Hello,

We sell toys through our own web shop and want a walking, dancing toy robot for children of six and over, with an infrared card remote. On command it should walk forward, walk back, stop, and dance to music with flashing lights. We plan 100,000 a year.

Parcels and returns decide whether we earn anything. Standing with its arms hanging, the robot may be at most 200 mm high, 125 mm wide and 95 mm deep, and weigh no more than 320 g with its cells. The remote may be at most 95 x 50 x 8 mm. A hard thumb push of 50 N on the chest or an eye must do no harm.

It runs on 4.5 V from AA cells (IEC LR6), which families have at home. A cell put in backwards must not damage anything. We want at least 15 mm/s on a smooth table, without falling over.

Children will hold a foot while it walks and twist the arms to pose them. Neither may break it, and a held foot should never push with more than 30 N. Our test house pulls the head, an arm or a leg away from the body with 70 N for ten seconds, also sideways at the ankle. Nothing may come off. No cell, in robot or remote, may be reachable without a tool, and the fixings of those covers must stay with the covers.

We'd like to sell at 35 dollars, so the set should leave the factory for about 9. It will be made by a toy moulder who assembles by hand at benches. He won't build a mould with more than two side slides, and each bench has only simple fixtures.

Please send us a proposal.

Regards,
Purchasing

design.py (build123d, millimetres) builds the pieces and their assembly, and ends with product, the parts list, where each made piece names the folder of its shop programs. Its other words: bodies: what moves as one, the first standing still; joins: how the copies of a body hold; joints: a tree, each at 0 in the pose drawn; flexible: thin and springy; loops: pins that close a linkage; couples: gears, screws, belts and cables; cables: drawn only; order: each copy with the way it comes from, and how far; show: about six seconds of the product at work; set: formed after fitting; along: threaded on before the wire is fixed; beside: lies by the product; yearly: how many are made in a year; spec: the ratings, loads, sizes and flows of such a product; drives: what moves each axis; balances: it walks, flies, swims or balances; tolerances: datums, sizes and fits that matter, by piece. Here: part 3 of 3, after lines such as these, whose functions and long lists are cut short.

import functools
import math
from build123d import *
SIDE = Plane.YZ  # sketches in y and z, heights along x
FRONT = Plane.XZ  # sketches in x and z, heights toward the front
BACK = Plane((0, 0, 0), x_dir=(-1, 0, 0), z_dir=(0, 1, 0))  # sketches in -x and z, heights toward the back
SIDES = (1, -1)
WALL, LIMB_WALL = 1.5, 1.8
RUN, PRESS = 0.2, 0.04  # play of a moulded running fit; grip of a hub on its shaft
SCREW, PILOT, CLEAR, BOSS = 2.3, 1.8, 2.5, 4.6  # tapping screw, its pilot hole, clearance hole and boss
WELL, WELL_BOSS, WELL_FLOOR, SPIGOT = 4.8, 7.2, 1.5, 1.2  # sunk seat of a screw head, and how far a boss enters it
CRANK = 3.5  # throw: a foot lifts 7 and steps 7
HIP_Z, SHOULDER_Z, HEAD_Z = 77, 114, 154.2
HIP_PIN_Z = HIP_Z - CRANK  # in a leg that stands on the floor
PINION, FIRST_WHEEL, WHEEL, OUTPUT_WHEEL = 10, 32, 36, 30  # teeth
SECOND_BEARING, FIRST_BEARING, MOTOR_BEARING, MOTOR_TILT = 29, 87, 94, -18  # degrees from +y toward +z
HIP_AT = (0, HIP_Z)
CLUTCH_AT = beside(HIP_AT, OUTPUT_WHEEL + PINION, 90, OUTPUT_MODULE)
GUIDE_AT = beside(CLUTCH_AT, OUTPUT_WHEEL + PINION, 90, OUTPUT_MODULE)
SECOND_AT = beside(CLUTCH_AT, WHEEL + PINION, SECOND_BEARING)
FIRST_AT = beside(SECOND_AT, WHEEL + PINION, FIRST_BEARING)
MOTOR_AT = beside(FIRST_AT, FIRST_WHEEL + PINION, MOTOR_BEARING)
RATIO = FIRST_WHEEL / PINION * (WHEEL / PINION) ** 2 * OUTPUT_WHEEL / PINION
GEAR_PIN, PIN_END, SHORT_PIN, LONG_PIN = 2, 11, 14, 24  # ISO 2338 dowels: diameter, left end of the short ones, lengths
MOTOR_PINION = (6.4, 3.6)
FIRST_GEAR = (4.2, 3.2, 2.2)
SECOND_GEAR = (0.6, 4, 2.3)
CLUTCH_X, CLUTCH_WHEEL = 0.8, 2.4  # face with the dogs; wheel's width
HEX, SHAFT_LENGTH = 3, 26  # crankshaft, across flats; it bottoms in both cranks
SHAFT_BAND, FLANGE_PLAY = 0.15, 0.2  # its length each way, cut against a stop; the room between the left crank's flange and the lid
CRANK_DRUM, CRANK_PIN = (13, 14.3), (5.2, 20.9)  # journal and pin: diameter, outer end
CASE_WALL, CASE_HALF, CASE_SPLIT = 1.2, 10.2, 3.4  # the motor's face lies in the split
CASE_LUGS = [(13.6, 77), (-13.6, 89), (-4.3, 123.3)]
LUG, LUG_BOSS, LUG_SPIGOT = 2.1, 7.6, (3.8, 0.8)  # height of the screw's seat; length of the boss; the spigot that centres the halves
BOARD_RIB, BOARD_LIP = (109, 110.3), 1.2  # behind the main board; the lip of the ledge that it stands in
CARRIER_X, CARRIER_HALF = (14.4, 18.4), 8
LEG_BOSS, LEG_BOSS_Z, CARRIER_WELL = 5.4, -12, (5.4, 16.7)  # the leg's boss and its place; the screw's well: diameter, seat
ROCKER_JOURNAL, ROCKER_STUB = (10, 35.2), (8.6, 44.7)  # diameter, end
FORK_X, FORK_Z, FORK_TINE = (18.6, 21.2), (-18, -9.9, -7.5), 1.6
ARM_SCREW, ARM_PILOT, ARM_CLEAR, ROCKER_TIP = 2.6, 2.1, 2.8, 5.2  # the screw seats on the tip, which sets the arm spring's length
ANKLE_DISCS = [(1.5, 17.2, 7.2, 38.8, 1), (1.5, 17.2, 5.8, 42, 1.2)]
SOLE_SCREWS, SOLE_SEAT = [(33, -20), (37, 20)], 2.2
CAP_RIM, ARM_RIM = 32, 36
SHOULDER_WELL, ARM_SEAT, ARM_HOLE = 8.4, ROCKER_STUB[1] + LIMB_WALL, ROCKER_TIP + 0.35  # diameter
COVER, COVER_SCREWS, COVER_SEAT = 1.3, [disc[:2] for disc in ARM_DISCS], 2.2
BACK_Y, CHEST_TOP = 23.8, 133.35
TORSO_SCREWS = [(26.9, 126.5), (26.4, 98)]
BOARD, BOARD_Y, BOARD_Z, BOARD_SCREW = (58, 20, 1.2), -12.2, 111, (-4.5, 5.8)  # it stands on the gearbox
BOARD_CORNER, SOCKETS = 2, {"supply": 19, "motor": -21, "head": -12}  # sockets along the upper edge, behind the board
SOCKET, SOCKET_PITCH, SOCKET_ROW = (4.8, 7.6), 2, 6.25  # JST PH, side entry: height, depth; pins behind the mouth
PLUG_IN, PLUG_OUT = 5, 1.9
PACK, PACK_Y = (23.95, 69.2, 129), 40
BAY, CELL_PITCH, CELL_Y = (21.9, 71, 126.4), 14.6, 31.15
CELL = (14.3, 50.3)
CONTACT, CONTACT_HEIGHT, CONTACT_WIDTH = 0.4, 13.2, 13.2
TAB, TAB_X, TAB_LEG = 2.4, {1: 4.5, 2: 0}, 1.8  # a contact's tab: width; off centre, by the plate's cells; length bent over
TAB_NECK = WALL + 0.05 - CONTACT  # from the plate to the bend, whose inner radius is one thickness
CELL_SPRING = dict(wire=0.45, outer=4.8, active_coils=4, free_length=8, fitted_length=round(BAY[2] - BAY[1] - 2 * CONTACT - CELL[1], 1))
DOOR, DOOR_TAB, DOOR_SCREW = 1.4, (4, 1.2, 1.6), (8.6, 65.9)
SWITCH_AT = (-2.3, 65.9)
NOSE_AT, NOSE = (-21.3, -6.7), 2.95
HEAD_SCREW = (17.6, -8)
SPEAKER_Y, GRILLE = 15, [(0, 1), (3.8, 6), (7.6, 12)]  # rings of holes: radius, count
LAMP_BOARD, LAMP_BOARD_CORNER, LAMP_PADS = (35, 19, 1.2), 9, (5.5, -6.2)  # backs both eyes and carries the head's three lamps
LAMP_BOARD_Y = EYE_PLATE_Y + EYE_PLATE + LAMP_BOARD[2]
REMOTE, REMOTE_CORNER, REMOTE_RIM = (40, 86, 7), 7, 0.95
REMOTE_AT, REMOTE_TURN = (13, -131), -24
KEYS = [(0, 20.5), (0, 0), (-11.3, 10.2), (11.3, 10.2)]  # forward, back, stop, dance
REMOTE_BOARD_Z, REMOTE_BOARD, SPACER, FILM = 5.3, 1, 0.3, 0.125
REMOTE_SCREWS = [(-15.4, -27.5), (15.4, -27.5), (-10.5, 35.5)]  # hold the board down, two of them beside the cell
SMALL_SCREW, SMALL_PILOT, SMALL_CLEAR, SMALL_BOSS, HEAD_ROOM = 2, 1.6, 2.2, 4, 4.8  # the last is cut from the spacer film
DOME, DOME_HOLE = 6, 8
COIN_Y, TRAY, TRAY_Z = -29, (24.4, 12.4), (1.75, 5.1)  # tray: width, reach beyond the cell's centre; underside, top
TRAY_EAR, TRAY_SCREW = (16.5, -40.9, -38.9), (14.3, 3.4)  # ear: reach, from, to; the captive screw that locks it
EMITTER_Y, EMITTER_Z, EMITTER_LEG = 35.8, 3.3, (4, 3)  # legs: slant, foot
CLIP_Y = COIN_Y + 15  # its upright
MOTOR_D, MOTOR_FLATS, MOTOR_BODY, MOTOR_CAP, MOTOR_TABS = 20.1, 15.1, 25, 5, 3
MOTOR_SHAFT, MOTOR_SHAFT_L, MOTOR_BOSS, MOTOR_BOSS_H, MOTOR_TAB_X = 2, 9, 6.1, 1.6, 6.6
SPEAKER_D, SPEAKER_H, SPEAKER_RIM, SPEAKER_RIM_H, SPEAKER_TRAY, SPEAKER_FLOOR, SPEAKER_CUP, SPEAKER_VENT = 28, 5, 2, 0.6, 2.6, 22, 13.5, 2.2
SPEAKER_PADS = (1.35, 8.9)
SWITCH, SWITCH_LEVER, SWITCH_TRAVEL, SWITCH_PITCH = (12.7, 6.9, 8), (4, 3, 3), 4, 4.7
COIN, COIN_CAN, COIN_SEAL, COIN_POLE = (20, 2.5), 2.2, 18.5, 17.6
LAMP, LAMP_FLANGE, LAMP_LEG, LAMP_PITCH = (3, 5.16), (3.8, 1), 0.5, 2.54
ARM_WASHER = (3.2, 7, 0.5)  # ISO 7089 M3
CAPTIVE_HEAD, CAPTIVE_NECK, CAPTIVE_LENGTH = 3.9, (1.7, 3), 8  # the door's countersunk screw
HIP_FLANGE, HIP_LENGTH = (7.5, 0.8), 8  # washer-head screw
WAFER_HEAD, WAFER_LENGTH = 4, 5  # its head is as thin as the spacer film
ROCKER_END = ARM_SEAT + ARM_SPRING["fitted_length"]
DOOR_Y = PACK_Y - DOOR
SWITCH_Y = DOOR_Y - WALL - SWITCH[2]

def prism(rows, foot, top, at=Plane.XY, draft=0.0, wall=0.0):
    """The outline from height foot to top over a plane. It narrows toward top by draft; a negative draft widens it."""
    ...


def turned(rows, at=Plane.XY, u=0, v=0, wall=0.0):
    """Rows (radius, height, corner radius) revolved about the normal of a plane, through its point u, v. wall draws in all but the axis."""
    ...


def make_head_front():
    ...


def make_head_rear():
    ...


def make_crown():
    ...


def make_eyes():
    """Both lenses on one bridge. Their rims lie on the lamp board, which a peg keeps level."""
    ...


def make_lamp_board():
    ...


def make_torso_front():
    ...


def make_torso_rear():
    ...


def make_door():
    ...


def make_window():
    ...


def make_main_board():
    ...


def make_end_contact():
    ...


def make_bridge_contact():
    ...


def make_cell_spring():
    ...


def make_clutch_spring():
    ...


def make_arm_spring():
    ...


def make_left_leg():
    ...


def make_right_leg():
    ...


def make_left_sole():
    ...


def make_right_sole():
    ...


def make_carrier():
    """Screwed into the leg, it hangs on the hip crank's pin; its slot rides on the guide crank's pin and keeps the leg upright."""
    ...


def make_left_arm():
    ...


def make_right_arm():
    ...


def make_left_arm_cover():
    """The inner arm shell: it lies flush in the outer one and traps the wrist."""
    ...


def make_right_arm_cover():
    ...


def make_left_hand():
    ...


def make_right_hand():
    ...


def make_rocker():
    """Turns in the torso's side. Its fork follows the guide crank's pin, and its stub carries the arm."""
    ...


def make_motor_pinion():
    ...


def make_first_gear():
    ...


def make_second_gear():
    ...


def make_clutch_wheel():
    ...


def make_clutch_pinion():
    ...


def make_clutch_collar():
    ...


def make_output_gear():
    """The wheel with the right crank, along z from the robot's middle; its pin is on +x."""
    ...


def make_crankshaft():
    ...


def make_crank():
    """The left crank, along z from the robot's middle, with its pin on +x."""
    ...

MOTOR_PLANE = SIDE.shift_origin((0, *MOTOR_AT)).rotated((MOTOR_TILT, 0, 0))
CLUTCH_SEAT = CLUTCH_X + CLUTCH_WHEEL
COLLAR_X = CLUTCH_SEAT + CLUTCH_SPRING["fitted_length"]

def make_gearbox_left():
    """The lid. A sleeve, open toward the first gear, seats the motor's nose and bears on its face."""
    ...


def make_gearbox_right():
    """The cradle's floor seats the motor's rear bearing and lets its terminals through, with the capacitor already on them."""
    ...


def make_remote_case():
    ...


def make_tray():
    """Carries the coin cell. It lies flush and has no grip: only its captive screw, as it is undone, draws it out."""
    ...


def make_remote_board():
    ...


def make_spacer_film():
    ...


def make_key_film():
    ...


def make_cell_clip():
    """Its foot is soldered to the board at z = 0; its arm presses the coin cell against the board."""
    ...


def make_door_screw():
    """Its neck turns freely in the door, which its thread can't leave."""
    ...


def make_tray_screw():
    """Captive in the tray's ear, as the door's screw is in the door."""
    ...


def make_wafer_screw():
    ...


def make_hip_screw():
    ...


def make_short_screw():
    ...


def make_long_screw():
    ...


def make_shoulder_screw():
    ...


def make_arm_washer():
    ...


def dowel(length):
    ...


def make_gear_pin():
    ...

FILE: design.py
def make_clutch_pin():
    return dowel(LONG_PIN)


def make_cell():
    d, length = CELL
    with BuildPart() as cell:
        Cylinder(d / 2, length - 1.2, align=(Align.CENTER, Align.CENTER, Align.MIN))
        fillet(cell.edges().filter_by(GeomType.CIRCLE), 0.5)
        Cylinder(5.1 / 2, length, align=(Align.CENTER, Align.CENTER, Align.MIN))
    return cell.part


def lamp_body():
    (d, height), (flange, thick) = LAMP, LAMP_FLANGE
    return turned([(0, 0), (flange / 2, 0), (flange / 2, thick), (d / 2, thick), (d / 2, height, d / 2 - 0.15), (0, height)])


def make_emitter():
    """Its legs are cranked to lie on the board, toward -y."""
    slant, foot_length = EMITTER_LEG
    rise, half = EMITTER_Z - REMOTE_BOARD_Z, LAMP_LEG / 2
    leg = [(-half, 0.2), (-half, -1), (rise, -slant), (rise, -slant - foot_length), (rise + LAMP_LEG, -slant - foot_length), (rise + LAMP_LEG, -slant - 0.2), (half, -1.2), (half, 0.2)]
    with BuildPart() as emitter:
        add(lamp_body())
        add([prism(leg, side * LAMP_PITCH / 2 - half, side * LAMP_PITCH / 2 + half, SIDE) for side in SIDES])
    return emitter.part


def make_key_dome():
    rim, crown, skin = DOME / 2, DOME / 6, 0.08
    with BuildPart() as key:
        with BuildSketch(Plane.XZ):
            with BuildLine():
                outer = TangentArc((crown, SPACER), (rim, skin), tangent=(1, 0))
                inner = TangentArc((crown, SPACER - skin), (rim - 0.3, 0), tangent=(1, 0))
                Polyline(outer @ 1, (rim, 0), inner @ 1)
                Polyline(outer @ 0, (0, SPACER), (0, SPACER - skin), inner @ 0)
            make_face()
        revolve(axis=Axis.Z)
    return key.part


def make_motor():
    top = Align.CENTER, Align.CENTER, Align.MAX
    with BuildPart() as motor:
        for less, start, length in ((0, 0, MOTOR_BODY - MOTOR_CAP), (1, MOTOR_CAP - MOTOR_BODY, MOTOR_CAP)):  # can, end cap
            with BuildSketch(Plane.XY.offset(start)):
                Circle((MOTOR_D - less) / 2)
                Rectangle(MOTOR_D + 1, MOTOR_FLATS - less, mode=Mode.INTERSECT)
            extrude(amount=-length)
        fillet(motor.faces().sort_by(Axis.Z)[-1].edges(), 0.9)
        Cylinder(MOTOR_BOSS / 2, MOTOR_BOSS_H, align=(Align.CENTER, Align.CENTER, Align.MIN))
        Cylinder(MOTOR_SHAFT / 2 + 0.02, 2 * MOTOR_BOSS_H + 2, mode=Mode.SUBTRACT)
        with Locations((0, 0, -MOTOR_BODY)):
            Cylinder(MOTOR_BOSS / 2, MOTOR_TABS / 2, align=top)  # rear bearing
            with GridLocations(2 * MOTOR_TAB_X, 0, 2, 1):
                Box(0.4, 2, MOTOR_TABS, align=top)  # terminals
    return motor.part


def make_motor_shaft():
    with BuildPart() as shaft:
        with Locations((0, 0, -MOTOR_BOSS_H - 0.9)):
            Cylinder(MOTOR_SHAFT / 2, MOTOR_SHAFT_L + MOTOR_BOSS_H + 0.9, align=(Align.CENTER, Align.CENTER, Align.MIN))
        chamfer(shaft.edges().group_by(Axis.Z)[-1], 0.2)
    return shaft.part


def make_capacitor():
    """A disc whose legs are spread to the motor's terminals."""
    reach = MOTOR_TAB_X - 0.2
    with BuildPart() as capacitor:
        with Locations((0, -5.9)):
            Cylinder(1.5, 1.8)
        fillet(capacitor.edges().filter_by(GeomType.CIRCLE), 0.7)
        for side in SIDES:
            leg = [(side * 0.7, -5.8), (side * (reach - 0.4), -1.4), (side * (reach - 0.4), 0.6), (side * reach, 0.6), (side * reach, -1.6), (side * 0.9, -6.15)]
            add(prism(leg, -0.2, 0.2))
    return capacitor.part


def plug_nose(poles, grip=0.0):
    """What a plug's housing and its keying rib fill of a socket. The plug is wider by grip."""
    with BuildPart() as nose:
        with BuildSketch():
            Rectangle(poles * SOCKET_PITCH + 0.6 + grip, 3.2 + grip)
            with Locations((0, -1.9)):
                Rectangle(1, 0.8)
        extrude(amount=-PLUG_IN)
    return nose.part


def socket(poles):
    """Its mouth lies on z = 0 and the board on its +y side."""
    height, depth = SOCKET
    with BuildPart() as housing:
        Box(poles * SOCKET_PITCH + 1.9, height, depth, align=(Align.CENTER, Align.CENTER, Align.MAX))
        add(plug_nose(poles), mode=Mode.SUBTRACT)
    return housing.part


def plug(poles):
    with BuildPart() as housing:
        add(plug_nose(poles, PRESS))
        Box(poles * SOCKET_PITCH + 1.8, 4.5, PLUG_OUT, align=(Align.CENTER, Align.CENTER, Align.MIN))
        with Locations((0, 0, PLUG_OUT)), GridLocations(SOCKET_PITCH, 0, poles, 1):
            Box(1.4, 2, 2, mode=Mode.SUBTRACT)  # where the leads enter
    return housing.part


def make_small_socket():
    return socket(2)


def make_supply_socket():
    return socket(3)


def make_head_socket():
    return socket(4)


def make_small_plug():
    return plug(2)


def make_supply_plug():
    return plug(3)


def make_head_plug():
    return plug(4)


def make_speaker_basket():
    a, b, g = SPEAKER_D / 2 - SPEAKER_RIM - 0.8, SPEAKER_FLOOR / 2, -SPEAKER_RIM_H
    with BuildPart() as basket:
        add(turned([(0, -SPEAKER_TRAY), (b, -SPEAKER_TRAY), (a, g), (SPEAKER_D / 2, g), (SPEAKER_D / 2, g - 0.5), (a + 0.5, g - 0.5), (b + 0.4, -SPEAKER_TRAY - 0.5), (0, -SPEAKER_TRAY - 0.5)]))
        with PolarLocations((SPEAKER_CUP + SPEAKER_FLOOR) / 4, 6):
            Cylinder(SPEAKER_VENT / 2, 4 * SPEAKER_H, mode=Mode.SUBTRACT)
        with Locations((0, 0, -SPEAKER_H)):
            Cylinder(SPEAKER_CUP / 2, SPEAKER_H - SPEAKER_TRAY, align=(Align.CENTER, Align.CENTER, Align.MIN))  # the magnet in its cup
        fillet(basket.edges().group_by(Axis.Z)[0], 0.5)
    return basket.part


def make_speaker_cone():
    a, g, c = SPEAKER_D / 2 - SPEAKER_RIM, -SPEAKER_RIM_H, SPEAKER_CUP * 0.36
    roll, low = 0.07 * SPEAKER_D, -SPEAKER_TRAY + 0.6
    with BuildPart() as cone:
        with BuildSketch(Plane.XZ):  # rim, roll, cone and dome
            with BuildLine():
                for up in (0, 0.25):
                    Line((a - 0.02, g + up), (a - 0.8, g + up))
                    ThreePointArc((a - 0.8, g + up), (a - 0.8 - roll / 2, g + up + 0.1 * roll), (a - 0.8 - roll, g + up))
                    Line((a - 0.8 - roll, g + up), (c, low + up))
                    ThreePointArc((c, low + up), (c / 2, low + up + 0.19 * c), (0, low + up + 0.25 * c))
                Line((a - 0.02, g), (a - 0.02, g + 0.25))
                Line((0, low + 0.25 * c), (0, low + 0.25 * c + 0.25))
            make_face()
        revolve(axis=Axis.Z)
    return cone.part


def make_speaker_gasket():
    with BuildPart() as gasket:
        with BuildSketch():
            Circle(SPEAKER_D / 2)
            Circle(SPEAKER_D / 2 - SPEAKER_RIM, mode=Mode.SUBTRACT)
        extrude(amount=-SPEAKER_RIM_H)
    return gasket.part


def make_speaker_terminals():
    top = Align.CENTER, Align.CENTER, Align.MAX
    with BuildPart() as terminals:
        with Locations((0, -SPEAKER_PADS[1], -SPEAKER_TRAY - 0.5)):
            Box(5.1, 3.6, 0.6, align=top)
            with GridLocations(2 * SPEAKER_PADS[0], 0, 2, 1):
                Cylinder(1.1, 0.8, align=top)  # solder
    return terminals.part


def make_switch_body():
    length, width, height = SWITCH
    with BuildPart() as body:
        Box(length - 0.4, width - 0.4, height, align=(Align.CENTER, Align.CENTER, Align.MIN))
        with Locations((0, 0, height)):
            Box(length, width, height - 0.8, align=(Align.CENTER, Align.CENTER, Align.MAX))  # steel frame
            Box(SWITCH_LEVER[0] + SWITCH_TRAVEL + 0.2, SWITCH_LEVER[1] + 0.2, 2, mode=Mode.SUBTRACT)
        with Locations((0, 0, -1.2)), GridLocations(SWITCH_PITCH, 0, 3, 1):
            Box(1.2, 0.4, 4)
    return body.part


def make_switch_lever():
    along, across, out = SWITCH_LEVER
    with BuildPart() as lever:
        with Locations((-SWITCH_TRAVEL / 2, 0, SWITCH[2] - 0.95)):
            Box(along, across, out + 0.95, align=(Align.CENTER, Align.CENTER, Align.MIN))
    return lever.part


def make_coin_cell():
    """The can, which is plus, lies on z = 0."""
    d, height = COIN
    with BuildPart() as cell:
        Cylinder(d / 2, COIN_CAN, align=(Align.CENTER, Align.CENTER, Align.MIN))
        fillet(cell.edges().filter_by(GeomType.CIRCLE), 0.4)
        Cylinder(COIN_SEAL / 2, COIN_CAN + 0.1, align=(Align.CENTER, Align.CENTER, Align.MIN))
        Cylinder(COIN_POLE / 2, height, align=(Align.CENTER, Align.CENTER, Align.MIN))
    return cell.part


# ---------------------------------------------------------------- places

LEFT_LIFT, RIGHT_LIFT = 2 * CRANK, 0
LIFTS = ((1, LEFT_LIFT), (-1, RIGHT_LIFT))
HEAD_AT = Pos(0, 0, HEAD_Z)
SHOULDER_AT = Pos(0, 0, SHOULDER_Z)
MOTOR_FACE = MOTOR_PLANE.offset(CASE_SPLIT).location
SPEAKER_FACE = HEAD_AT * BACK.offset(SPEAKER_Y).location
SWITCH_BASE = Pos(SWITCH_AT[0], SWITCH_Y, SWITCH_AT[1]) * Rot(-90, 0, 0)
CARD = Pos(*REMOTE_AT, REMOTE[1] / 2) * Rot(0, 0, REMOTE_TURN) * FRONT.location
SCREW_SEAT = SPIGOT + WELL_FLOOR
SPRING_SEAT = CONTACT + CELL_SPRING["fitted_length"]


def facing(point, way):
    """A place whose z axis points that way."""
    return Plane(point, z_dir=way).location


def socket_mouth(name):
    return Pos(SOCKETS[name], BOARD_Y + SOCKET[0] / 2, BOARD_Z + BOARD[1] / 2) * Rot(0, 0, 180)


def on_axis(at, x, angle=0):
    """A place on a gear's axis, turned by an angle from +y toward +z."""
    return Pos(x, *at) * SIDE.location * Rot(0, 0, angle)


def meshing(angle, teeth, bearing, other_teeth):
    """The angle of the gear that meshes, in that direction, with one that stands at this angle."""
    return bearing + 180 + 180 / other_teeth + (bearing - angle) * teeth / other_teeth


CRANK_ANGLE = 90
CLUTCH_ANGLE = meshing(CRANK_ANGLE, OUTPUT_WHEEL, 90, PINION)
SECOND_ANGLE = meshing(CLUTCH_ANGLE, WHEEL, SECOND_BEARING, PINION)
FIRST_ANGLE = meshing(SECOND_ANGLE, WHEEL, FIRST_BEARING, PINION)
MOTOR_ANGLE = meshing(FIRST_ANGLE, FIRST_WHEEL, MOTOR_BEARING, PINION)

if __name__ == "__main__":
    short_screw, long_screw, shoulder_screw = make_short_screw(), make_long_screw(), make_shoulder_screw()
    gear_pin, crankshaft, output_gear, crank = make_gear_pin(), make_crankshaft(), make_output_gear(), make_crank()
    carrier, rocker, arm_spring, arm_washer = make_carrier(), make_rocker(), make_arm_spring(), make_arm_washer()
    cell, cell_spring, end_contact, bridge_contact = make_cell(), make_cell_spring(), make_end_contact(), make_bridge_contact()
    hip_screw, wafer_screw, key_dome = make_hip_screw(), make_wafer_screw(), make_key_dome()
    _, bay_low, bay_high = BAY

    assembly = Compound(children=[
        Location() * make_torso_front(),  # Torso front-1
        Location() * make_torso_rear(),  # Torso rear-1
        Location() * make_window(),  # Chest window-1
        Location() * make_door(),  # Cell door-1
        Pos(0, BOARD_Y, BOARD_Z) * FRONT.location * make_main_board(),  # Main board-1
        socket_mouth("supply") * make_supply_socket(),  # Supply socket-1
        socket_mouth("supply") * make_supply_plug(),  # Supply plug-1
        socket_mouth("motor") * make_small_socket(),  # Small socket-1
        socket_mouth("motor") * make_small_plug(),  # Small plug-1
        socket_mouth("head") * make_head_socket(),  # Head socket-1
        socket_mouth("head") * make_head_plug(),  # Head plug-1
        SWITCH_BASE * make_switch_body(),  # Switch body-1
        SWITCH_BASE * make_switch_lever(),  # Switch lever-1
        Pos(-CELL_PITCH, BACK_Y, bay_low) * end_contact,  # End contact-1
        Pos(CELL_PITCH, BACK_Y, bay_high) * Rot(0, 180, 0) * end_contact,  # End contact-2
        Pos(-CELL_PITCH / 2, BACK_Y, bay_high) * Rot(0, 180, 0) * bridge_contact,  # Bridge contact-1
        Pos(CELL_PITCH / 2, BACK_Y, bay_low) * bridge_contact,  # Bridge contact-2
        Pos(-CELL_PITCH, CELL_Y, bay_high - SPRING_SEAT) * cell_spring,  # Cell spring-1
        Pos(0, CELL_Y, bay_low + CONTACT) * cell_spring,  # Cell spring-2
        Pos(CELL_PITCH, CELL_Y, bay_high - SPRING_SEAT) * cell_spring,  # Cell spring-3
        Pos(-CELL_PITCH, CELL_Y, bay_high - SPRING_SEAT) * Rot(0, 180, 0) * cell,  # Cell-1
        Pos(0, CELL_Y, bay_low + SPRING_SEAT) * cell,  # Cell-2
        Pos(CELL_PITCH, CELL_Y, bay_high - SPRING_SEAT) * Rot(0, 180, 0) * cell,  # Cell-3

        HEAD_AT * make_head_front(),  # Head front-1
        HEAD_AT * make_head_rear(),  # Head rear-1
        HEAD_AT * make_crown(),  # Crown-1
        HEAD_AT * make_eyes(),  # Eyes-1
        Pos(0, LAMP_BOARD_Y, HEAD_Z) * FRONT.location * make_lamp_board(),  # Lamp board-1
        SPEAKER_FACE * make_speaker_basket(),  # Speaker basket-1
        SPEAKER_FACE * make_speaker_cone(),  # Speaker cone-1
        SPEAKER_FACE * make_speaker_gasket(),  # Speaker gasket-1
        SPEAKER_FACE * make_speaker_terminals(),  # Speaker terminals-1

        Location() * make_gearbox_left(),  # Gearbox left-1
        Location() * make_gearbox_right(),  # Gearbox right-1
        MOTOR_FACE * make_motor(),  # Motor-1
        MOTOR_FACE * make_motor_shaft(),  # Motor shaft-1
        MOTOR_FACE * Pos(0, 0, 0.4 - MOTOR_BODY - MOTOR_TABS) * make_capacitor(),  # Capacitor-1
        *[on_axis(at, PIN_END - SHORT_PIN) * gear_pin for at in (FIRST_AT, SECOND_AT)],  # Gear pin
        on_axis(CLUTCH_AT, -LONG_PIN / 2) * make_clutch_pin(),  # Clutch pin-1
        on_axis(MOTOR_AT, MOTOR_PINION[0], MOTOR_ANGLE) * make_motor_pinion(),  # Motor pinion-1
        on_axis(FIRST_AT, FIRST_GEAR[0], FIRST_ANGLE) * make_first_gear(),  # First gear-1
        on_axis(SECOND_AT, SECOND_GEAR[0], SECOND_ANGLE) * make_second_gear(),  # Second gear-1
        on_axis(CLUTCH_AT, CLUTCH_X, CLUTCH_ANGLE) * make_clutch_wheel(),  # Clutch wheel-1
        on_axis(CLUTCH_AT, CLUTCH_X, CLUTCH_ANGLE) * make_clutch_pinion(),  # Clutch pinion-1
        on_axis(CLUTCH_AT, CLUTCH_SEAT) * make_clutch_spring(),  # Clutch spring-1
        on_axis(CLUTCH_AT, COLLAR_X) * make_clutch_collar(),  # Clutch collar-1
        *[on_axis(at, 0, CRANK_ANGLE) * crankshaft for at in (HIP_AT, GUIDE_AT)],  # Crankshaft
        *[on_axis(at, 0, CRANK_ANGLE) * Rot(0, 180, 0) * output_gear for at in (HIP_AT, GUIDE_AT)],  # Output gear
        *[on_axis(at, 0, CRANK_ANGLE) * crank for at in (HIP_AT, GUIDE_AT)],  # Crank

        *[Pos(0, 0, HIP_PIN_Z + lift) * Rot(0, 0, 90 - side * 90) * carrier for side, lift in LIFTS],  # Leg carrier
        Pos(0, 0, LEFT_LIFT) * make_left_leg(),  # Left leg-1
        Pos(0, 0, LEFT_LIFT) * make_left_sole(),  # Left sole-1
        Pos(0, 0, RIGHT_LIFT) * make_right_leg(),  # Right leg-1
        Pos(0, 0, RIGHT_LIFT) * make_right_sole(),  # Right sole-1

        *[SHOULDER_AT * Rot(0, 0, turn) * rocker for turn in (0, 180)],  # Shoulder rocker
        SHOULDER_AT * make_left_arm(),  # Left arm-1
        SHOULDER_AT * make_left_arm_cover(),  # Left arm cover-1
        SHOULDER_AT * make_left_hand(),  # Left hand-1
        SHOULDER_AT * make_right_arm(),  # Right arm-1
        SHOULDER_AT * make_right_arm_cover(),  # Right arm cover-1
        SHOULDER_AT * make_right_hand(),  # Right hand-1
        *[facing((side * ARM_SEAT, 0, SHOULDER_Z), (side, 0, 0)) * arm_spring for side in SIDES],  # Arm spring
        *[facing((side * ROCKER_END, 0, SHOULDER_Z), (side, 0, 0)) * arm_washer for side in SIDES],  # Arm washer
        *[facing((side * (ROCKER_END + ARM_WASHER[2]), 0, SHOULDER_Z), (side, 0, 0)) * shoulder_screw for side in SIDES],  # Shoulder screw

        *[facing((side * x, SCREW_SEAT, z), BACK.z_dir) * long_screw for side in SIDES for x, z in TORSO_SCREWS],  # Torso screw
        *[facing((side * HEAD_SCREW[0], SCREW_SEAT, HEAD_Z + HEAD_SCREW[1]), BACK.z_dir) * long_screw for side in SIDES],  # Head screw
        *[facing((side * x, y, SOLE_SEAT + lift), (0, 0, -1)) * long_screw for side, lift in LIFTS for x, y in SOLE_SCREWS],  # Sole screw
        *[facing((side * (ARM_RIM + COVER_SEAT), y, SHOULDER_Z + z), (-side, 0, 0)) * long_screw for side in SIDES for y, z in COVER_SCREWS],  # Arm screw
        *[facing((side * CRANK_PIN[1], 0, HIP_PIN_Z + lift), (side, 0, 0)) * hip_screw for side, lift in LIFTS],  # Hip screw
        *[facing((side * CARRIER_WELL[1], 0, HIP_PIN_Z + LEG_BOSS_Z + lift), (-side, 0, 0)) * shoulder_screw for side, lift in LIFTS],  # Carrier screw
        *[on_axis(at, CASE_SPLIT + LUG) * long_screw for at in CASE_LUGS],  # Gearbox screw
        facing((BOARD_SCREW[0], BOARD_Y - BOARD[2], BOARD_Z + BOARD_SCREW[1]), FRONT.z_dir) * short_screw,  # Board screw-1
        facing((0, LAMP_BOARD_Y, HEAD_Z + NOSE_AT[1]), BACK.z_dir) * long_screw,  # Eye screw-1
        facing((DOOR_SCREW[0], PACK_Y, DOOR_SCREW[1]), BACK.z_dir) * make_door_screw(),  # Door screw-1

        CARD * make_remote_case(),  # Remote case-1
        CARD * Pos(0, 0, REMOTE_BOARD_Z + REMOTE_BOARD) * Rot(0, 180, 0) * make_remote_board(),  # Remote board-1
        CARD * Pos(0, CLIP_Y, REMOTE_BOARD_Z) * make_cell_clip(),  # Cell clip-1
        CARD * Pos(0, EMITTER_Y, EMITTER_Z) * Rot(-90, 0, 0) * make_emitter(),  # Emitter-1
        *[CARD * Pos(*at, REMOTE_BOARD_Z + REMOTE_BOARD) * wafer_screw for at in REMOTE_SCREWS],  # Remote screw
        CARD * make_tray(),  # Cell tray-1
        CARD * facing((TRAY_SCREW[0], TRAY_EAR[1], TRAY_SCREW[1]), FRONT.z_dir) * make_tray_screw(),  # Tray screw-1
        CARD * Pos(0, COIN_Y, REMOTE_BOARD_Z - COIN[1]) * make_coin_cell(),  # Coin cell-1
        CARD * Pos(0, 0, REMOTE_BOARD_Z + REMOTE_BOARD) * make_spacer_film(),  # Spacer film-1
        *[CARD * Pos(*at, REMOTE_BOARD_Z + REMOTE_BOARD) * key_dome for at in KEYS],  # Key dome
        CARD * Pos(0, 0, REMOTE_BOARD_Z + REMOTE_BOARD + SPACER) * make_key_film(),  # Key film-1
    ])


# ---------------------------------------------------------------- the product

X, Y, Z = [1, 0, 0], [0, 1, 0], [0, 0, 1]
WHITE, BLUE, SMOKE = "#f6f3f2 plastic", "#0a6fc8 plastic", "#3f2e1a plastic"
MOTOR = "small brushed DC motor 130, 3.7 V, 13000 rpm"
SPEAKER = "small loudspeaker 28 x 5, 8 ohm, 0.5 W"
SLIDE_SWITCH = "slide switch SPDT, 12.7 x 6.9, 4 mm travel, lever 3"


def made(folder, material, finish):
    return {"folder": folder, "material": material, "finish": finish}


def special_screw(name, grams, d, start, end):
    return {"bought": f"{name}, cross recess", "material": "steel", "finish": "zinc steel", "grams": grams,
            "threads": [{"male": True, "d": d, "pitch": -1, "from": [0, 0, -start], "to": [0, 0, -end]}]}


def copies(name, *numbers):
    return [f"{name}-{number}" for number in numbers]


def put(names, way=None, travel=30):
    names = [names] if isinstance(names, str) else names
    return {"put": names, "from": list(way), "travel": travel} if way else {"put": names}


def hinge(name, on, moves, at, **more):
    return {"name": name, "type": "hinge", "on": on, "moves": moves, "at": list(at), "axis": X, **more}


def lead(colour, *points):
    """A wire of 26 AWG through points in the torso and head."""
    points = [Vector(p) for p in points]
    ways = [((p - a).normalized() if p != a else Vector()) + ((b - p).normalized() if b != p else Vector()) for a, p, b in zip(points[:1] + points, points, points[1:] + points[-1:])]
    return {"d": 1, "finish": f"{colour} plastic", "through": [["torso", [round(c, 2) for c in p], [round(c, 3) for c in way.normalized()]] for p, way in zip(points, ways)]}


def plugged(name, pin):
    """The last two points of a lead that enters its plug from above; pin counts from the plug's middle."""
    x, y, z = socket_mouth(name).position + Vector(pin * SOCKET_PITCH, 0, PLUG_OUT)
    return (x, y, z + 1), (x, y, z - 0.9)


def motor_tab(side):
    return (MOTOR_FACE * Pos(side * MOTOR_TAB_X, 0, -MOTOR_BODY - MOTOR_TABS)).position


def switch_pin(number):
    return (SWITCH_BASE * Pos(number * SWITCH_PITCH, 0, -3.2)).position


def contact_tab(side, z):
    return (side * (CELL_PITCH - TAB_X[1]), BACK_Y - TAB_NECK - 2 * CONTACT, z - side * TAB_LEG)


def card_way(way):
    return [round(c, 4) for c in Vector(way).rotate(Axis.X, 90).rotate(Axis.Z, REMOTE_TURN)]


def leg_steps(hand, side, number):
    inboard_way, down = (-side, 0, 0), (0, 0, -1)
    return {"group": f"{hand.lower()} leg", "steps": [
        put(f"{hand} leg-1"), put(f"Leg carrier-{number}", inboard_way, 20), put(f"Carrier screw-{number}", inboard_way, 20),
        put(f"{hand} sole-1", down, 15), put(copies("Sole screw", 2 * number - 1, 2 * number), down, 15)]}


def arm_steps(hand, side, screws):
    inboard_way = (-side, 0, 0)
    return {"group": f"{hand.lower()} arm", "steps": [put(f"{hand} arm-1"), put(f"{hand} hand-1", inboard_way, 25), put(f"{hand} arm cover-1", inboard_way, 15), put(copies("Arm screw", *screws), inboard_way, 15)]}


LEFT, RIGHT, BEHIND, AHEAD = (1, 0, 0), (-1, 0, 0), (0, 1, 0), (0, -1, 0)
SOCKET_COPIES = ["Supply socket-1", "Small socket-1", "Head socket-1"]
DOME_COPIES = copies("Key dome", 1, 2, 3, 4)
REMOTE_SCREW_COPIES = copies("Remote screw", 1, 2, 3)
REMOTE_COPIES = ["Remote case-1", "Remote board-1", *REMOTE_SCREW_COPIES, "Cell clip-1", "Emitter-1", "Cell tray-1", "Tray screw-1", "Coin cell-1", "Spacer film-1", *DOME_COPIES, "Key film-1"]
PLUG_PATH = [[0, 0, PLUG_IN + 0.5], [0, -20, 0]]

product = {
    "name": "Remote-controlled walking and dancing toy robot",
    "yearly": 100000,
    "pieces": {
        "Torso front": made("torso_front", "ABS", WHITE),
        "Torso rear": made("torso_rear", "ABS", WHITE),
        "Cell door": made("cell_door", "ABS", WHITE),
        "Chest window": made("chest_window", "PC", SMOKE),
        "Head front": made("head_front", "ABS", WHITE),
        "Head rear": made("head_rear", "ABS", WHITE),
        "Crown": made("crown", "PC", SMOKE),
        "Eyes": made("eyes", "PC", "#17110c plastic"),
        "Left leg": made("left_leg", "ABS", WHITE),
        "Right leg": made("right_leg", "ABS", WHITE),
        "Left sole": made("left_sole", "PC", WHITE),
        "Right sole": made("right_sole", "PC", WHITE),
        "Left arm": made("left_arm", "ABS", BLUE),
        "Right arm": made("right_arm", "ABS", BLUE),
        "Left arm cover": made("left_arm_cover", "ABS", BLUE),
        "Right arm cover": made("right_arm_cover", "ABS", BLUE),
        "Left hand": made("left_hand", "ABS", WHITE),
        "Right hand": made("right_hand", "ABS", WHITE),
        "Leg carrier": made("leg_carrier", "acetal (POM)", "white plastic"),
        "Shoulder rocker": made("shoulder_rocker", "acetal (POM)", "white plastic"),
        "Gearbox left": made("gearbox_left", "ABS", "black plastic"),
        "Gearbox right": made("gearbox_right", "ABS", "black plastic"),
        "Motor pinion": made("motor_pinion", "acetal (POM)", "white plastic"),
        "First gear": made("first_gear", "PA6", "ivory plastic"),
        "Second gear": made("second_gear", "acetal (POM)", "white plastic"),
        "Clutch wheel": made("clutch_wheel", "PA6", "ivory plastic"),
        "Clutch pinion": made("clutch_pinion", "acetal (POM)", "white plastic"),
        "Clutch collar": made("clutch_collar", "acetal (POM)", "white plastic"),
        "Output gear": made("output_gear", "PA6", "ivory plastic"),
        "Crank": made("crank", "PA6", "ivory plastic"),
        "Crankshaft": made("crankshaft", "free-cutting steel 11SMnPb30", "steel"),
        "Clutch spring": made("clutch_spring", "spring steel", "steel"),
        "Arm spring": made("arm_spring", "spring steel", "steel"),
        "Cell spring": made("cell_spring", "spring steel", "nickel"),
        "End contact": {**made("end_contact", "steel DC01", "nickel"), "set": True},
        "Bridge contact": {**made("bridge_contact", "steel DC01", "nickel"), "set": True},
        "Main board": made("main_board", "FR4", "green"),
        "Lamp board": made("lamp_board", "FR4", "green"),
        "Remote case": made("remote_case", "ABS", "black plastic"),
        "Cell tray": made("cell_tray", "ABS", "black plastic"),
        "Remote board": made("remote_board", "FR4", "green"),
        "Cell clip": {**made("cell_clip", "phosphor bronze", "tin"), "flexible": True},
        "Spacer film": made("spacer_film", "PET", "white plastic"),
        "Key film": {**made("key_film", "PET", "white plastic"), "flexible": True},
        "Motor": {"bought": MOTOR, "material": "steel", "finish": "zinc steel", "grams": 16.6},
        "Motor shaft": {"bought": MOTOR, "material": "steel", "finish": "steel", "grams": 0.27},
        **{name: {"bought": kind, "material": "nylon, tinned contacts", "finish": "ivory plastic", "grams": grams} for name, kind, grams in (
            ("Small socket", "board socket JST S2B-PH-K, 2 poles, 2 A", 0.2), ("Small plug", "crimp plug JST PHR-2, 2 poles, 2 A", 0.15),
            ("Supply socket", "board socket JST S3B-PH-K, 3 poles, 2 A", 0.3), ("Supply plug", "crimp plug JST PHR-3, 3 poles, 2 A", 0.2),
            ("Head socket", "board socket JST S4B-PH-K, 4 poles, 2 A", 0.35), ("Head plug", "crimp plug JST PHR-4, 4 poles, 2 A", 0.3))},
        "Capacitor": {"bought": "ceramic disc capacitor 100 nF 50 V", "material": "ceramic, tinned leads", "finish": "#c8792a plastic", "grams": 0.1},
        "Speaker basket": {"bought": SPEAKER, "material": "zinc steel", "finish": "zinc steel", "grams": 5.2},
        "Speaker cone": {"bought": SPEAKER, "material": "paper or polyester film", "finish": "black", "grams": 0.16, "flexible": True},
        "Speaker gasket": {"bought": SPEAKER, "material": "grey board", "finish": "grey", "grams": 0.08},
        "Speaker terminals": {"bought": SPEAKER, "material": "epoxy board with solder pads", "finish": "green", "grams": 0.03},
        "Switch body": {"bought": SLIDE_SWITCH, "material": "zinc steel", "finish": "zinc steel", "grams": 1.54},
        "Switch lever": {"bought": SLIDE_SWITCH, "material": "pom", "finish": "black plastic", "grams": 0.3},
        "Cell": {"bought": "CELL AA", "grams": 23},
        "Coin cell": {"bought": "lithium coin and small cell CR2025, 3 V, 0.16 Ah", "material": "nickel steel can with filling", "finish": "steel", "grams": 2.47},
        "Emitter": {"bought": "infrared LED 3 mm, 940 nm, 50 mA, formed leads", "material": "epoxy, tinned leads", "finish": "clear", "grams": 0.1},
        "Key dome": {"bought": "snap dome switch contact 6 mm, 1.8 N", "material": "stainless steel", "finish": "stainless steel", "grams": 0.02},
        "Gear pin": {"bought": f"ISO2338 {GEAR_PIN}x{SHORT_PIN}"},
        "Clutch pin": {"bought": f"ISO2338 {GEAR_PIN}x{LONG_PIN}"},
        "Arm washer": {"bought": "ISO7089 M3"},
        **{f"{name} screw": {"bought": f"TAPPING {ARM_SCREW}x8"} for name in ("Shoulder", "Carrier")},
        **{f"{name} screw": {"bought": f"TAPPING {SCREW}x8"} for name in ("Torso", "Head", "Sole", "Arm", "Gearbox", "Eye")},
        "Board screw": {"bought": f"TAPPING {SCREW}x6"},
        "Hip screw": special_screw(f"washer-head tapping screw {ARM_SCREW} x {HIP_LENGTH}, flange {HIP_FLANGE[0]}", 0.6, ARM_SCREW, 0, HIP_LENGTH),
        "Remote screw": special_screw(f"wafer-head tapping screw {SMALL_SCREW} x {WAFER_LENGTH}, head {WAFER_HEAD} x {SPACER}", 0.12, SMALL_SCREW, 0, WAFER_LENGTH),
        # the captive screws cut through door and tray, which then lie on their plain necks
        "Tray screw": special_screw(f"captive pan-head tapping screw {SMALL_SCREW} x {CAPTIVE_LENGTH}", 0.2, SMALL_SCREW, CAPTIVE_NECK[1], CAPTIVE_LENGTH),
        "Door screw": special_screw(f"captive countersunk tapping screw {SCREW} x {CAPTIVE_LENGTH}", 0.2, SCREW, CAPTIVE_NECK[1], CAPTIVE_LENGTH),
    },
    "bodies": {
        "torso": ["Torso front-1"],
        "hip crank": ["Crankshaft-1", "Output gear-1", "Crank-1", *copies("Hip screw", 1, 2)],
        "guide crank": ["Crankshaft-2", "Output gear-2", "Crank-2"],
        "clutch": ["Clutch pin-1", "Clutch wheel-1", "Clutch pinion-1", "Clutch spring-1", "Clutch collar-1"],
        "second gear": ["Second gear-1"],
        "first gear": ["First gear-1"],
        "rotor": ["Motor shaft-1", "Motor pinion-1"],
        "left leg": ["Leg carrier-1", "Left leg-1", "Left sole-1", "Carrier screw-1", *copies("Sole screw", 1, 2)],
        "right leg": ["Leg carrier-2", "Right leg-1", "Right sole-1", "Carrier screw-2", *copies("Sole screw", 3, 4)],
        "left rocker": ["Shoulder rocker-1", "Shoulder screw-1", "Arm spring-1", "Arm washer-1"],
        "right rocker": ["Shoulder rocker-2", "Shoulder screw-2", "Arm spring-2", "Arm washer-2"],
        "left arm": ["Left arm-1", "Left arm cover-1", "Left hand-1", *copies("Arm screw", 1, 2)],
        "right arm": ["Right arm-1", "Right arm cover-1", "Right hand-1", *copies("Arm screw", 3, 4)],
        "switch lever": ["Switch lever-1"],
    },
    "joins": [
        ["Motor pinion-1", "Motor shaft-1", "press"],  # the fit that the motor's maker gives; it holds 15 times the stall torque
        # the hexagon carries the torque; the gearbox's walls keep gear and crank on it
        *[[f"{name}-{number}", f"Crankshaft-{number}", "press"] for name in ("Output gear", "Crank") for number in (1, 2)],
        *[[name, "Clutch pin-1", "press"] for name in ("Clutch pinion-1", "Clutch collar-1")],  # they hold only the spring's 6 N: the dogs carry the torque
        ["Capacitor-1", "Motor-1", "solder"],
        *[[name, "Main board-1", "solder"] for name in SOCKET_COPIES],
        *[[name.replace("socket", "plug"), name, "press"] for name in SOCKET_COPIES],
        *[[name, "Torso rear-1", "stake"] for name in (*copies("End contact", 1, 2), *copies("Bridge contact", 1, 2))],  # their tabs are bent over
        ["Cell spring-1", "Bridge contact-1", "solder"],
        ["Cell spring-2", "Bridge contact-2", "solder"],
        ["Cell spring-3", "End contact-2", "solder"],
        ["Switch body-1", "Torso rear-1", "snap"],
        ["Speaker gasket-1", "Head rear-1", "glue"],
        ["Cell clip-1", "Remote board-1", "solder"],
        ["Emitter-1", "Remote board-1", "solder"],
        ["Spacer film-1", "Remote board-1", "glue"],
        ["Spacer film-1", "Remote case-1", "glue"],
        ["Key film-1", "Spacer film-1", "glue"],
        *[[name, "Key film-1", "glue"] for name in DOME_COPIES],
        ["Coin cell-1", "Cell tray-1", "rests"],  # it lies in the tray's pocket, and the clip presses it against the board
    ],
    "joints": [
        hinge("walk", "torso", "hip crank", (0, *HIP_AT)),
        hinge("guide crank", "torso", "guide crank", (0, *GUIDE_AT)),
        hinge("clutch", "torso", "clutch", (CLUTCH_X, *CLUTCH_AT)),
        hinge("second gear", "torso", "second gear", (SECOND_GEAR[0], *SECOND_AT)),
        hinge("first gear", "torso", "first gear", (FIRST_GEAR[0], *FIRST_AT)),
        hinge("rotor", "torso", "rotor", (CASE_SPLIT, *MOTOR_AT)),
        hinge("left hip", "hip crank", "left leg", (CARRIER_X[1], 0, HIP_PIN_Z + LEFT_LIFT)),
        hinge("right hip", "hip crank", "right leg", (-CARRIER_X[1], 0, HIP_PIN_Z + RIGHT_LIFT)),
        hinge("left shoulder", "torso", "left rocker", (ROCKER_JOURNAL[1], 0, SHOULDER_Z)),
        hinge("right shoulder", "torso", "right rocker", (-ROCKER_JOURNAL[1], 0, SHOULDER_Z)),
        hinge("left arm", "left rocker", "left arm", (ROCKER_STUB[1], 0, SHOULDER_Z), holds_by=["Arm spring-1", "Left arm-1"]),
        hinge("right arm", "right rocker", "right arm", (-ROCKER_STUB[1], 0, SHOULDER_Z), holds_by=["Arm spring-2", "Right arm-1"]),
        {"name": "switch", "type": "slide", "on": "torso", "moves": "switch lever", "at": [SWITCH_AT[0], DOOR_Y - WALL, SWITCH_AT[1]], "axis": X, "range": [0, SWITCH_TRAVEL]},
    ],
    "loops": [
        {"between": ["left leg", "guide crank"], "type": "slot", "along": Z, "at": [CARRIER_X[1], 0, GUIDE_AT[1] + CRANK], "axis": X},
        {"between": ["right leg", "guide crank"], "type": "slot", "along": Z, "at": [-CARRIER_X[1], 0, GUIDE_AT[1] - CRANK], "axis": X},
        {"between": ["left rocker", "guide crank"], "type": "slot", "along": Z, "at": [FORK_X[0], 0, GUIDE_AT[1] + CRANK], "axis": X},
        {"between": ["right rocker", "guide crank"], "type": "slot", "along": Z, "at": [-FORK_X[0], 0, GUIDE_AT[1] - CRANK], "axis": X},
    ],
    "couples": [
        {"follows": "clutch", "drive": "walk", "ratio": -OUTPUT_WHEEL / PINION, "between": ["Clutch pinion-1", "Output gear-1"]},
        {"follows": "guide crank", "drive": "clutch", "ratio": -PINION / OUTPUT_WHEEL, "between": ["Output gear-2", "Clutch pinion-1"]},
        {"follows": "second gear", "drive": "clutch", "ratio": -WHEEL / PINION, "between": ["Second gear-1", "Clutch wheel-1"]},
        {"follows": "first gear", "drive": "second gear", "ratio": -WHEEL / PINION, "between": ["First gear-1", "Second gear-1"]},
        {"follows": "rotor", "drive": "first gear", "ratio": -FIRST_WHEEL / PINION, "between": ["Motor pinion-1", "First gear-1"]},
    ],
    # 0.7 mN m at 10,000 rpm through 124:1 and four stages of 90%; walking takes 35 mN m, and the clutch limits the peak
    "drives": [{"joint": "walk", "by": ["Motor-1", "Motor shaft-1"], "rated": round(0.0007 * RATIO * 0.9**4, 3), "peak": 0.08, "speed": round(10000 * 6 / RATIO)}],
    "balances": True,
    # Robot: three AA cells give 4.5 V, 0.5 A walking with music and, with their own resistance, 1.7 A at stall. Plus runs through the slide
    #   switch (3 A), which cuts everything, to the supply plug (2 A), and on through a resettable fuse that holds 0.75 A and trips at 1.5 A.
    #   The supply plug has three poles, one unused, so it fits no other socket. A reversed cell stops on its ledge and leaves the circuit open.
    #   Motor plug: the motor, from a bridge of four transistors (4 A), pulsed to 3.7 V.
    #   Head plug: the speaker, from the voice chip and its transistor (0.5 W), and the lamp board, from a transistor (21 mA); these four leads pass through the neck.
    #   The 38 kHz receiver and the chest lamp stand on the main board behind the window. No lead enters a limb.
    #   All three plugs go in while the board stands clear of the open rear shell; the front shell carries no lead.
    # Remote: one CR2025 gives 3 V and pulses of 30 mA to the emitter; it has no leads.
    "cables": [
        lead("red", contact_tab(-1, BAY[1]), (-9.5, 17.5, 71.5), (-7.5, 15.5, 69.5), (-4, 17.5, 68.3), (SWITCH_AT[0], 22.5, 66.8), switch_pin(0)),
        lead("red", switch_pin(1), (3, 22, 67.3), (6, 20, 73), (9, 21, 82), (11, 20.9, 88), (13, 20.3, 91.5), (14.5, 18, 96), (14, 14, 112), (16, 5, 124), (17, -5.8, 127.6), *plugged("supply", -1)),
        lead("black", contact_tab(1, BAY[2]), (14, 19.5, 122), (18, 18.5, 114), (20, 14.5, 112), (20, 11, 116), (19.5, 5, 124), (19, -5.8, 127.6), *plugged("supply", 0)),
        lead("yellow", motor_tab(-1), (-25.8, 1, 119.5), (-24.5, -2.5, 120.5), (-22.6, -3.8, 123.5), (-22, -6.5, 127), *plugged("motor", -0.5)),
        lead("green", motor_tab(1), (-26.3, 13, 118), (-25.6, 6, 121.3), (-24.4, 0, 121.8), (-21.3, -3, 123.3), (-20, -6.5, 127), *plugged("motor", 0.5)),
        *[lead(colour, (side * SPEAKER_PADS[0], SPEAKER_Y - 3.9, HEAD_Z - SPEAKER_PADS[1]), (side - 1, 6, 143.5), (side * 0.6 - 2.4, 1.5, 136), (side * 0.6 - 3.6, -0.5, 129.8),
               (-8, side * 0.6 - 3, 127.9), (side - 13, side * -0.6 - 6.5, 127.4), *plugged("head", side / 2 - 1)) for side, colour in zip(SIDES, ("white", "grey"))],
        *[lead(colour, (side * LAMP_PADS[0], LAMP_BOARD_Y, HEAD_Z + LAMP_PADS[1]), (side * 4.5, -5.5, 146), (side * 0.7, -2.5, 137), (side * 0.7 - 0.8, -3.3, 129.8),
               (side - 5.5, -6, 127.9), (side - 9, -8, 126.8), *plugged("head", side / 2 + 1)) for side, colour in zip(SIDES, ("blue", "orange"))],
    ],
    "order": [
        {"group": "motor", "steps": [put(["Motor-1", "Motor shaft-1"]), put("Motor pinion-1", LEFT, 10), put("Capacitor-1", RIGHT, 15)]},
        {"group": "hip shaft", "steps": [put("Output gear-1"), put("Crankshaft-1", LEFT, 15)]},
        {"group": "guide shaft", "steps": [put("Output gear-2"), put("Crankshaft-2", LEFT, 15)]},
        {"group": "clutch", "steps": [put("Clutch pin-1"), *[put(f"Clutch {part}-1", LEFT, 25) for part in ("pinion", "wheel", "spring", "collar")]]},
        {"group": "circuit", "steps": [put("Main board-1"), put(SOCKET_COPIES, BEHIND, 10)]},
        leg_steps("Left", 1, 1),
        leg_steps("Right", -1, 2),
        {"group": "drive", "steps": [  # the fixture's two timing rods stand through the cranks until the lid is screwed on
            put("Gearbox right-1"),
            put(copies("Gear pin", 1, 2), LEFT),
            put("@hip shaft", LEFT, 35),
            put("@guide shaft", LEFT, 35),
            put("@motor", LEFT, 40),
            put("@clutch", LEFT),
            put("Second gear-1", LEFT),
            put("First gear-1", LEFT),
            put(copies("Crank", 1, 2), LEFT, 15),
            put("Gearbox left-1", LEFT),
            put(copies("Gearbox screw", 1, 2, 3), LEFT, 40),
            {"put": ["@circuit"], "path": [[0, 0, BOARD_LIP + 0.5], [0, -20, 0]]},
            put("Board screw-1", AHEAD, 15),
            {"put": ["Small plug-1"], "path": PLUG_PATH},
            put("@left leg", LEFT, 50),
            put("Hip screw-1", LEFT, 25),
            put("@right leg", RIGHT, 50),
            put("Hip screw-2", RIGHT, 25),
            put("Shoulder rocker-1", LEFT, 20),
            put("Shoulder rocker-2", RIGHT, 20),
        ]},
        {"group": "back of head", "steps": [put("Head rear-1"), put([f"Speaker {part}-1" for part in ("basket", "cone", "gasket", "terminals")], (0, -1, 0), 20)]},
        {"group": "head", "steps": [put("Head front-1"), put("Eyes-1", BEHIND), put("Lamp board-1", BEHIND), put("Eye screw-1", BEHIND, 25), put("Crown-1", BEHIND), put("@back of head", BEHIND), put(copies("Head screw", 1, 2), BEHIND)]},
        {"group": "top bridge", "steps": [put("Bridge contact-1"), put("Cell spring-1", (0, 0, -1), 10)]},
        {"group": "bottom bridge", "steps": [put("Bridge contact-2"), put("Cell spring-2", Z, 10)]},
        {"group": "minus contact", "steps": [put("End contact-2"), put("Cell spring-3", (0, 0, -1), 10)]},
        {"group": "back", "steps": [
            put("Torso rear-1"),
            put(["Switch body-1", "Switch lever-1"], (0, -1, 0), 45),
            *[put(name, BEHIND, 25) for name in ("End contact-1", "@top bridge", "@bottom bridge", "@minus contact")],
        ]},
        arm_steps("Left", 1, (1, 2)),
        arm_steps("Right", -1, (3, 4)),
        {"group": "remote circuit", "steps": [put("Remote board-1"), put(["Cell clip-1", "Emitter-1"], card_way((0, 0, -1)), 10)]},
        {"group": "tray", "steps": [put("Cell tray-1"), put("Coin cell-1", card_way(Z), 10)]},
        {"group": "remote", "steps": [
            put("Remote case-1"),
            put("@remote circuit", card_way(Z), 15),
            put(REMOTE_SCREW_COPIES, card_way(Z), 10),
            put("Spacer film-1", card_way(Z), 10),
            put(DOME_COPIES, card_way(Z), 10),
            put("Key film-1", card_way(Z), 10),
            put("@tray", card_way(AHEAD), 35),
            put("Tray screw-1", card_way(AHEAD), 15),
        ]},
        put("@back"),
        put("@drive", AHEAD, 45),
        {"put": ["Supply plug-1"], "path": PLUG_PATH},
        put("@head", AHEAD),
        {"put": ["Head plug-1"], "path": PLUG_PATH},
        put("Chest window-1", AHEAD, 15),
        put("Torso front-1", AHEAD, 35),
        put(copies("Torso screw", 1, 2, 3, 4), BEHIND, 35),
        put("@left arm", LEFT, 25),
        put("Arm spring-1", LEFT, 15),
        put("Arm washer-1", LEFT, 15),
        put("Shoulder screw-1", LEFT, 20),
        put("@right arm", RIGHT, 25),
        put("Arm spring-2", RIGHT, 15),
        put("Arm washer-2", RIGHT, 15),
        put("Shoulder screw-2", RIGHT, 20),
        put(copies("Cell", 1, 2, 3), BEHIND, 25),
        {"put": ["Cell door-1"], "path": [[0, 0, -2], [0, 15, 0]]},
        put("Door screw-1", BEHIND, 15),
        put("@remote", card_way(Z), 20),
    ],
    "show": [
        {"move": {"switch": SWITCH_TRAVEL}, "seconds": 0.3},
        {"light": True, "seconds": 0.3},
        {"move": {"walk": 720}, "seconds": 1.6, "steady": True},
        {"move": {"walk": 0}, "seconds": 1.6, "steady": True},
        {"move": {"left arm": -70, "right arm": -110}, "seconds": 0.7},
        *[{"move": {"walk": angle}, "seconds": 0.45} for angle in (90, -90, 90, 0)],
        {"move": {"left arm": 0, "right arm": 0}, "seconds": 0.7},
    ],
    "beside": REMOTE_COPIES,
    "tolerances": {"Crankshaft": {"datums": [[0, 0, -SHAFT_LENGTH / 2]], "features": [{"at": [0, 0, SHAFT_LENGTH / 2], "place": SHAFT_BAND}]}},
    "spec": {"grams": 260, "volts": 4.5, "loads": [
        {"on": "Head front-1", "newtons": 70, "way": Z},
        {"on": "Left leg-1", "newtons": 70, "way": [0, 0, -1]},
        {"on": "Left leg-1", "newtons": 70, "way": X, "at": [ANKLE_DISCS[1][3], ANKLE_DISCS[1][0], ANKLE_DISCS[1][1] + LEFT_LIFT]},
        {"on": "Left arm-1", "newtons": 70, "way": X},
        {"joint": "walk", "newton_metres": 0.08},
    ]},
}
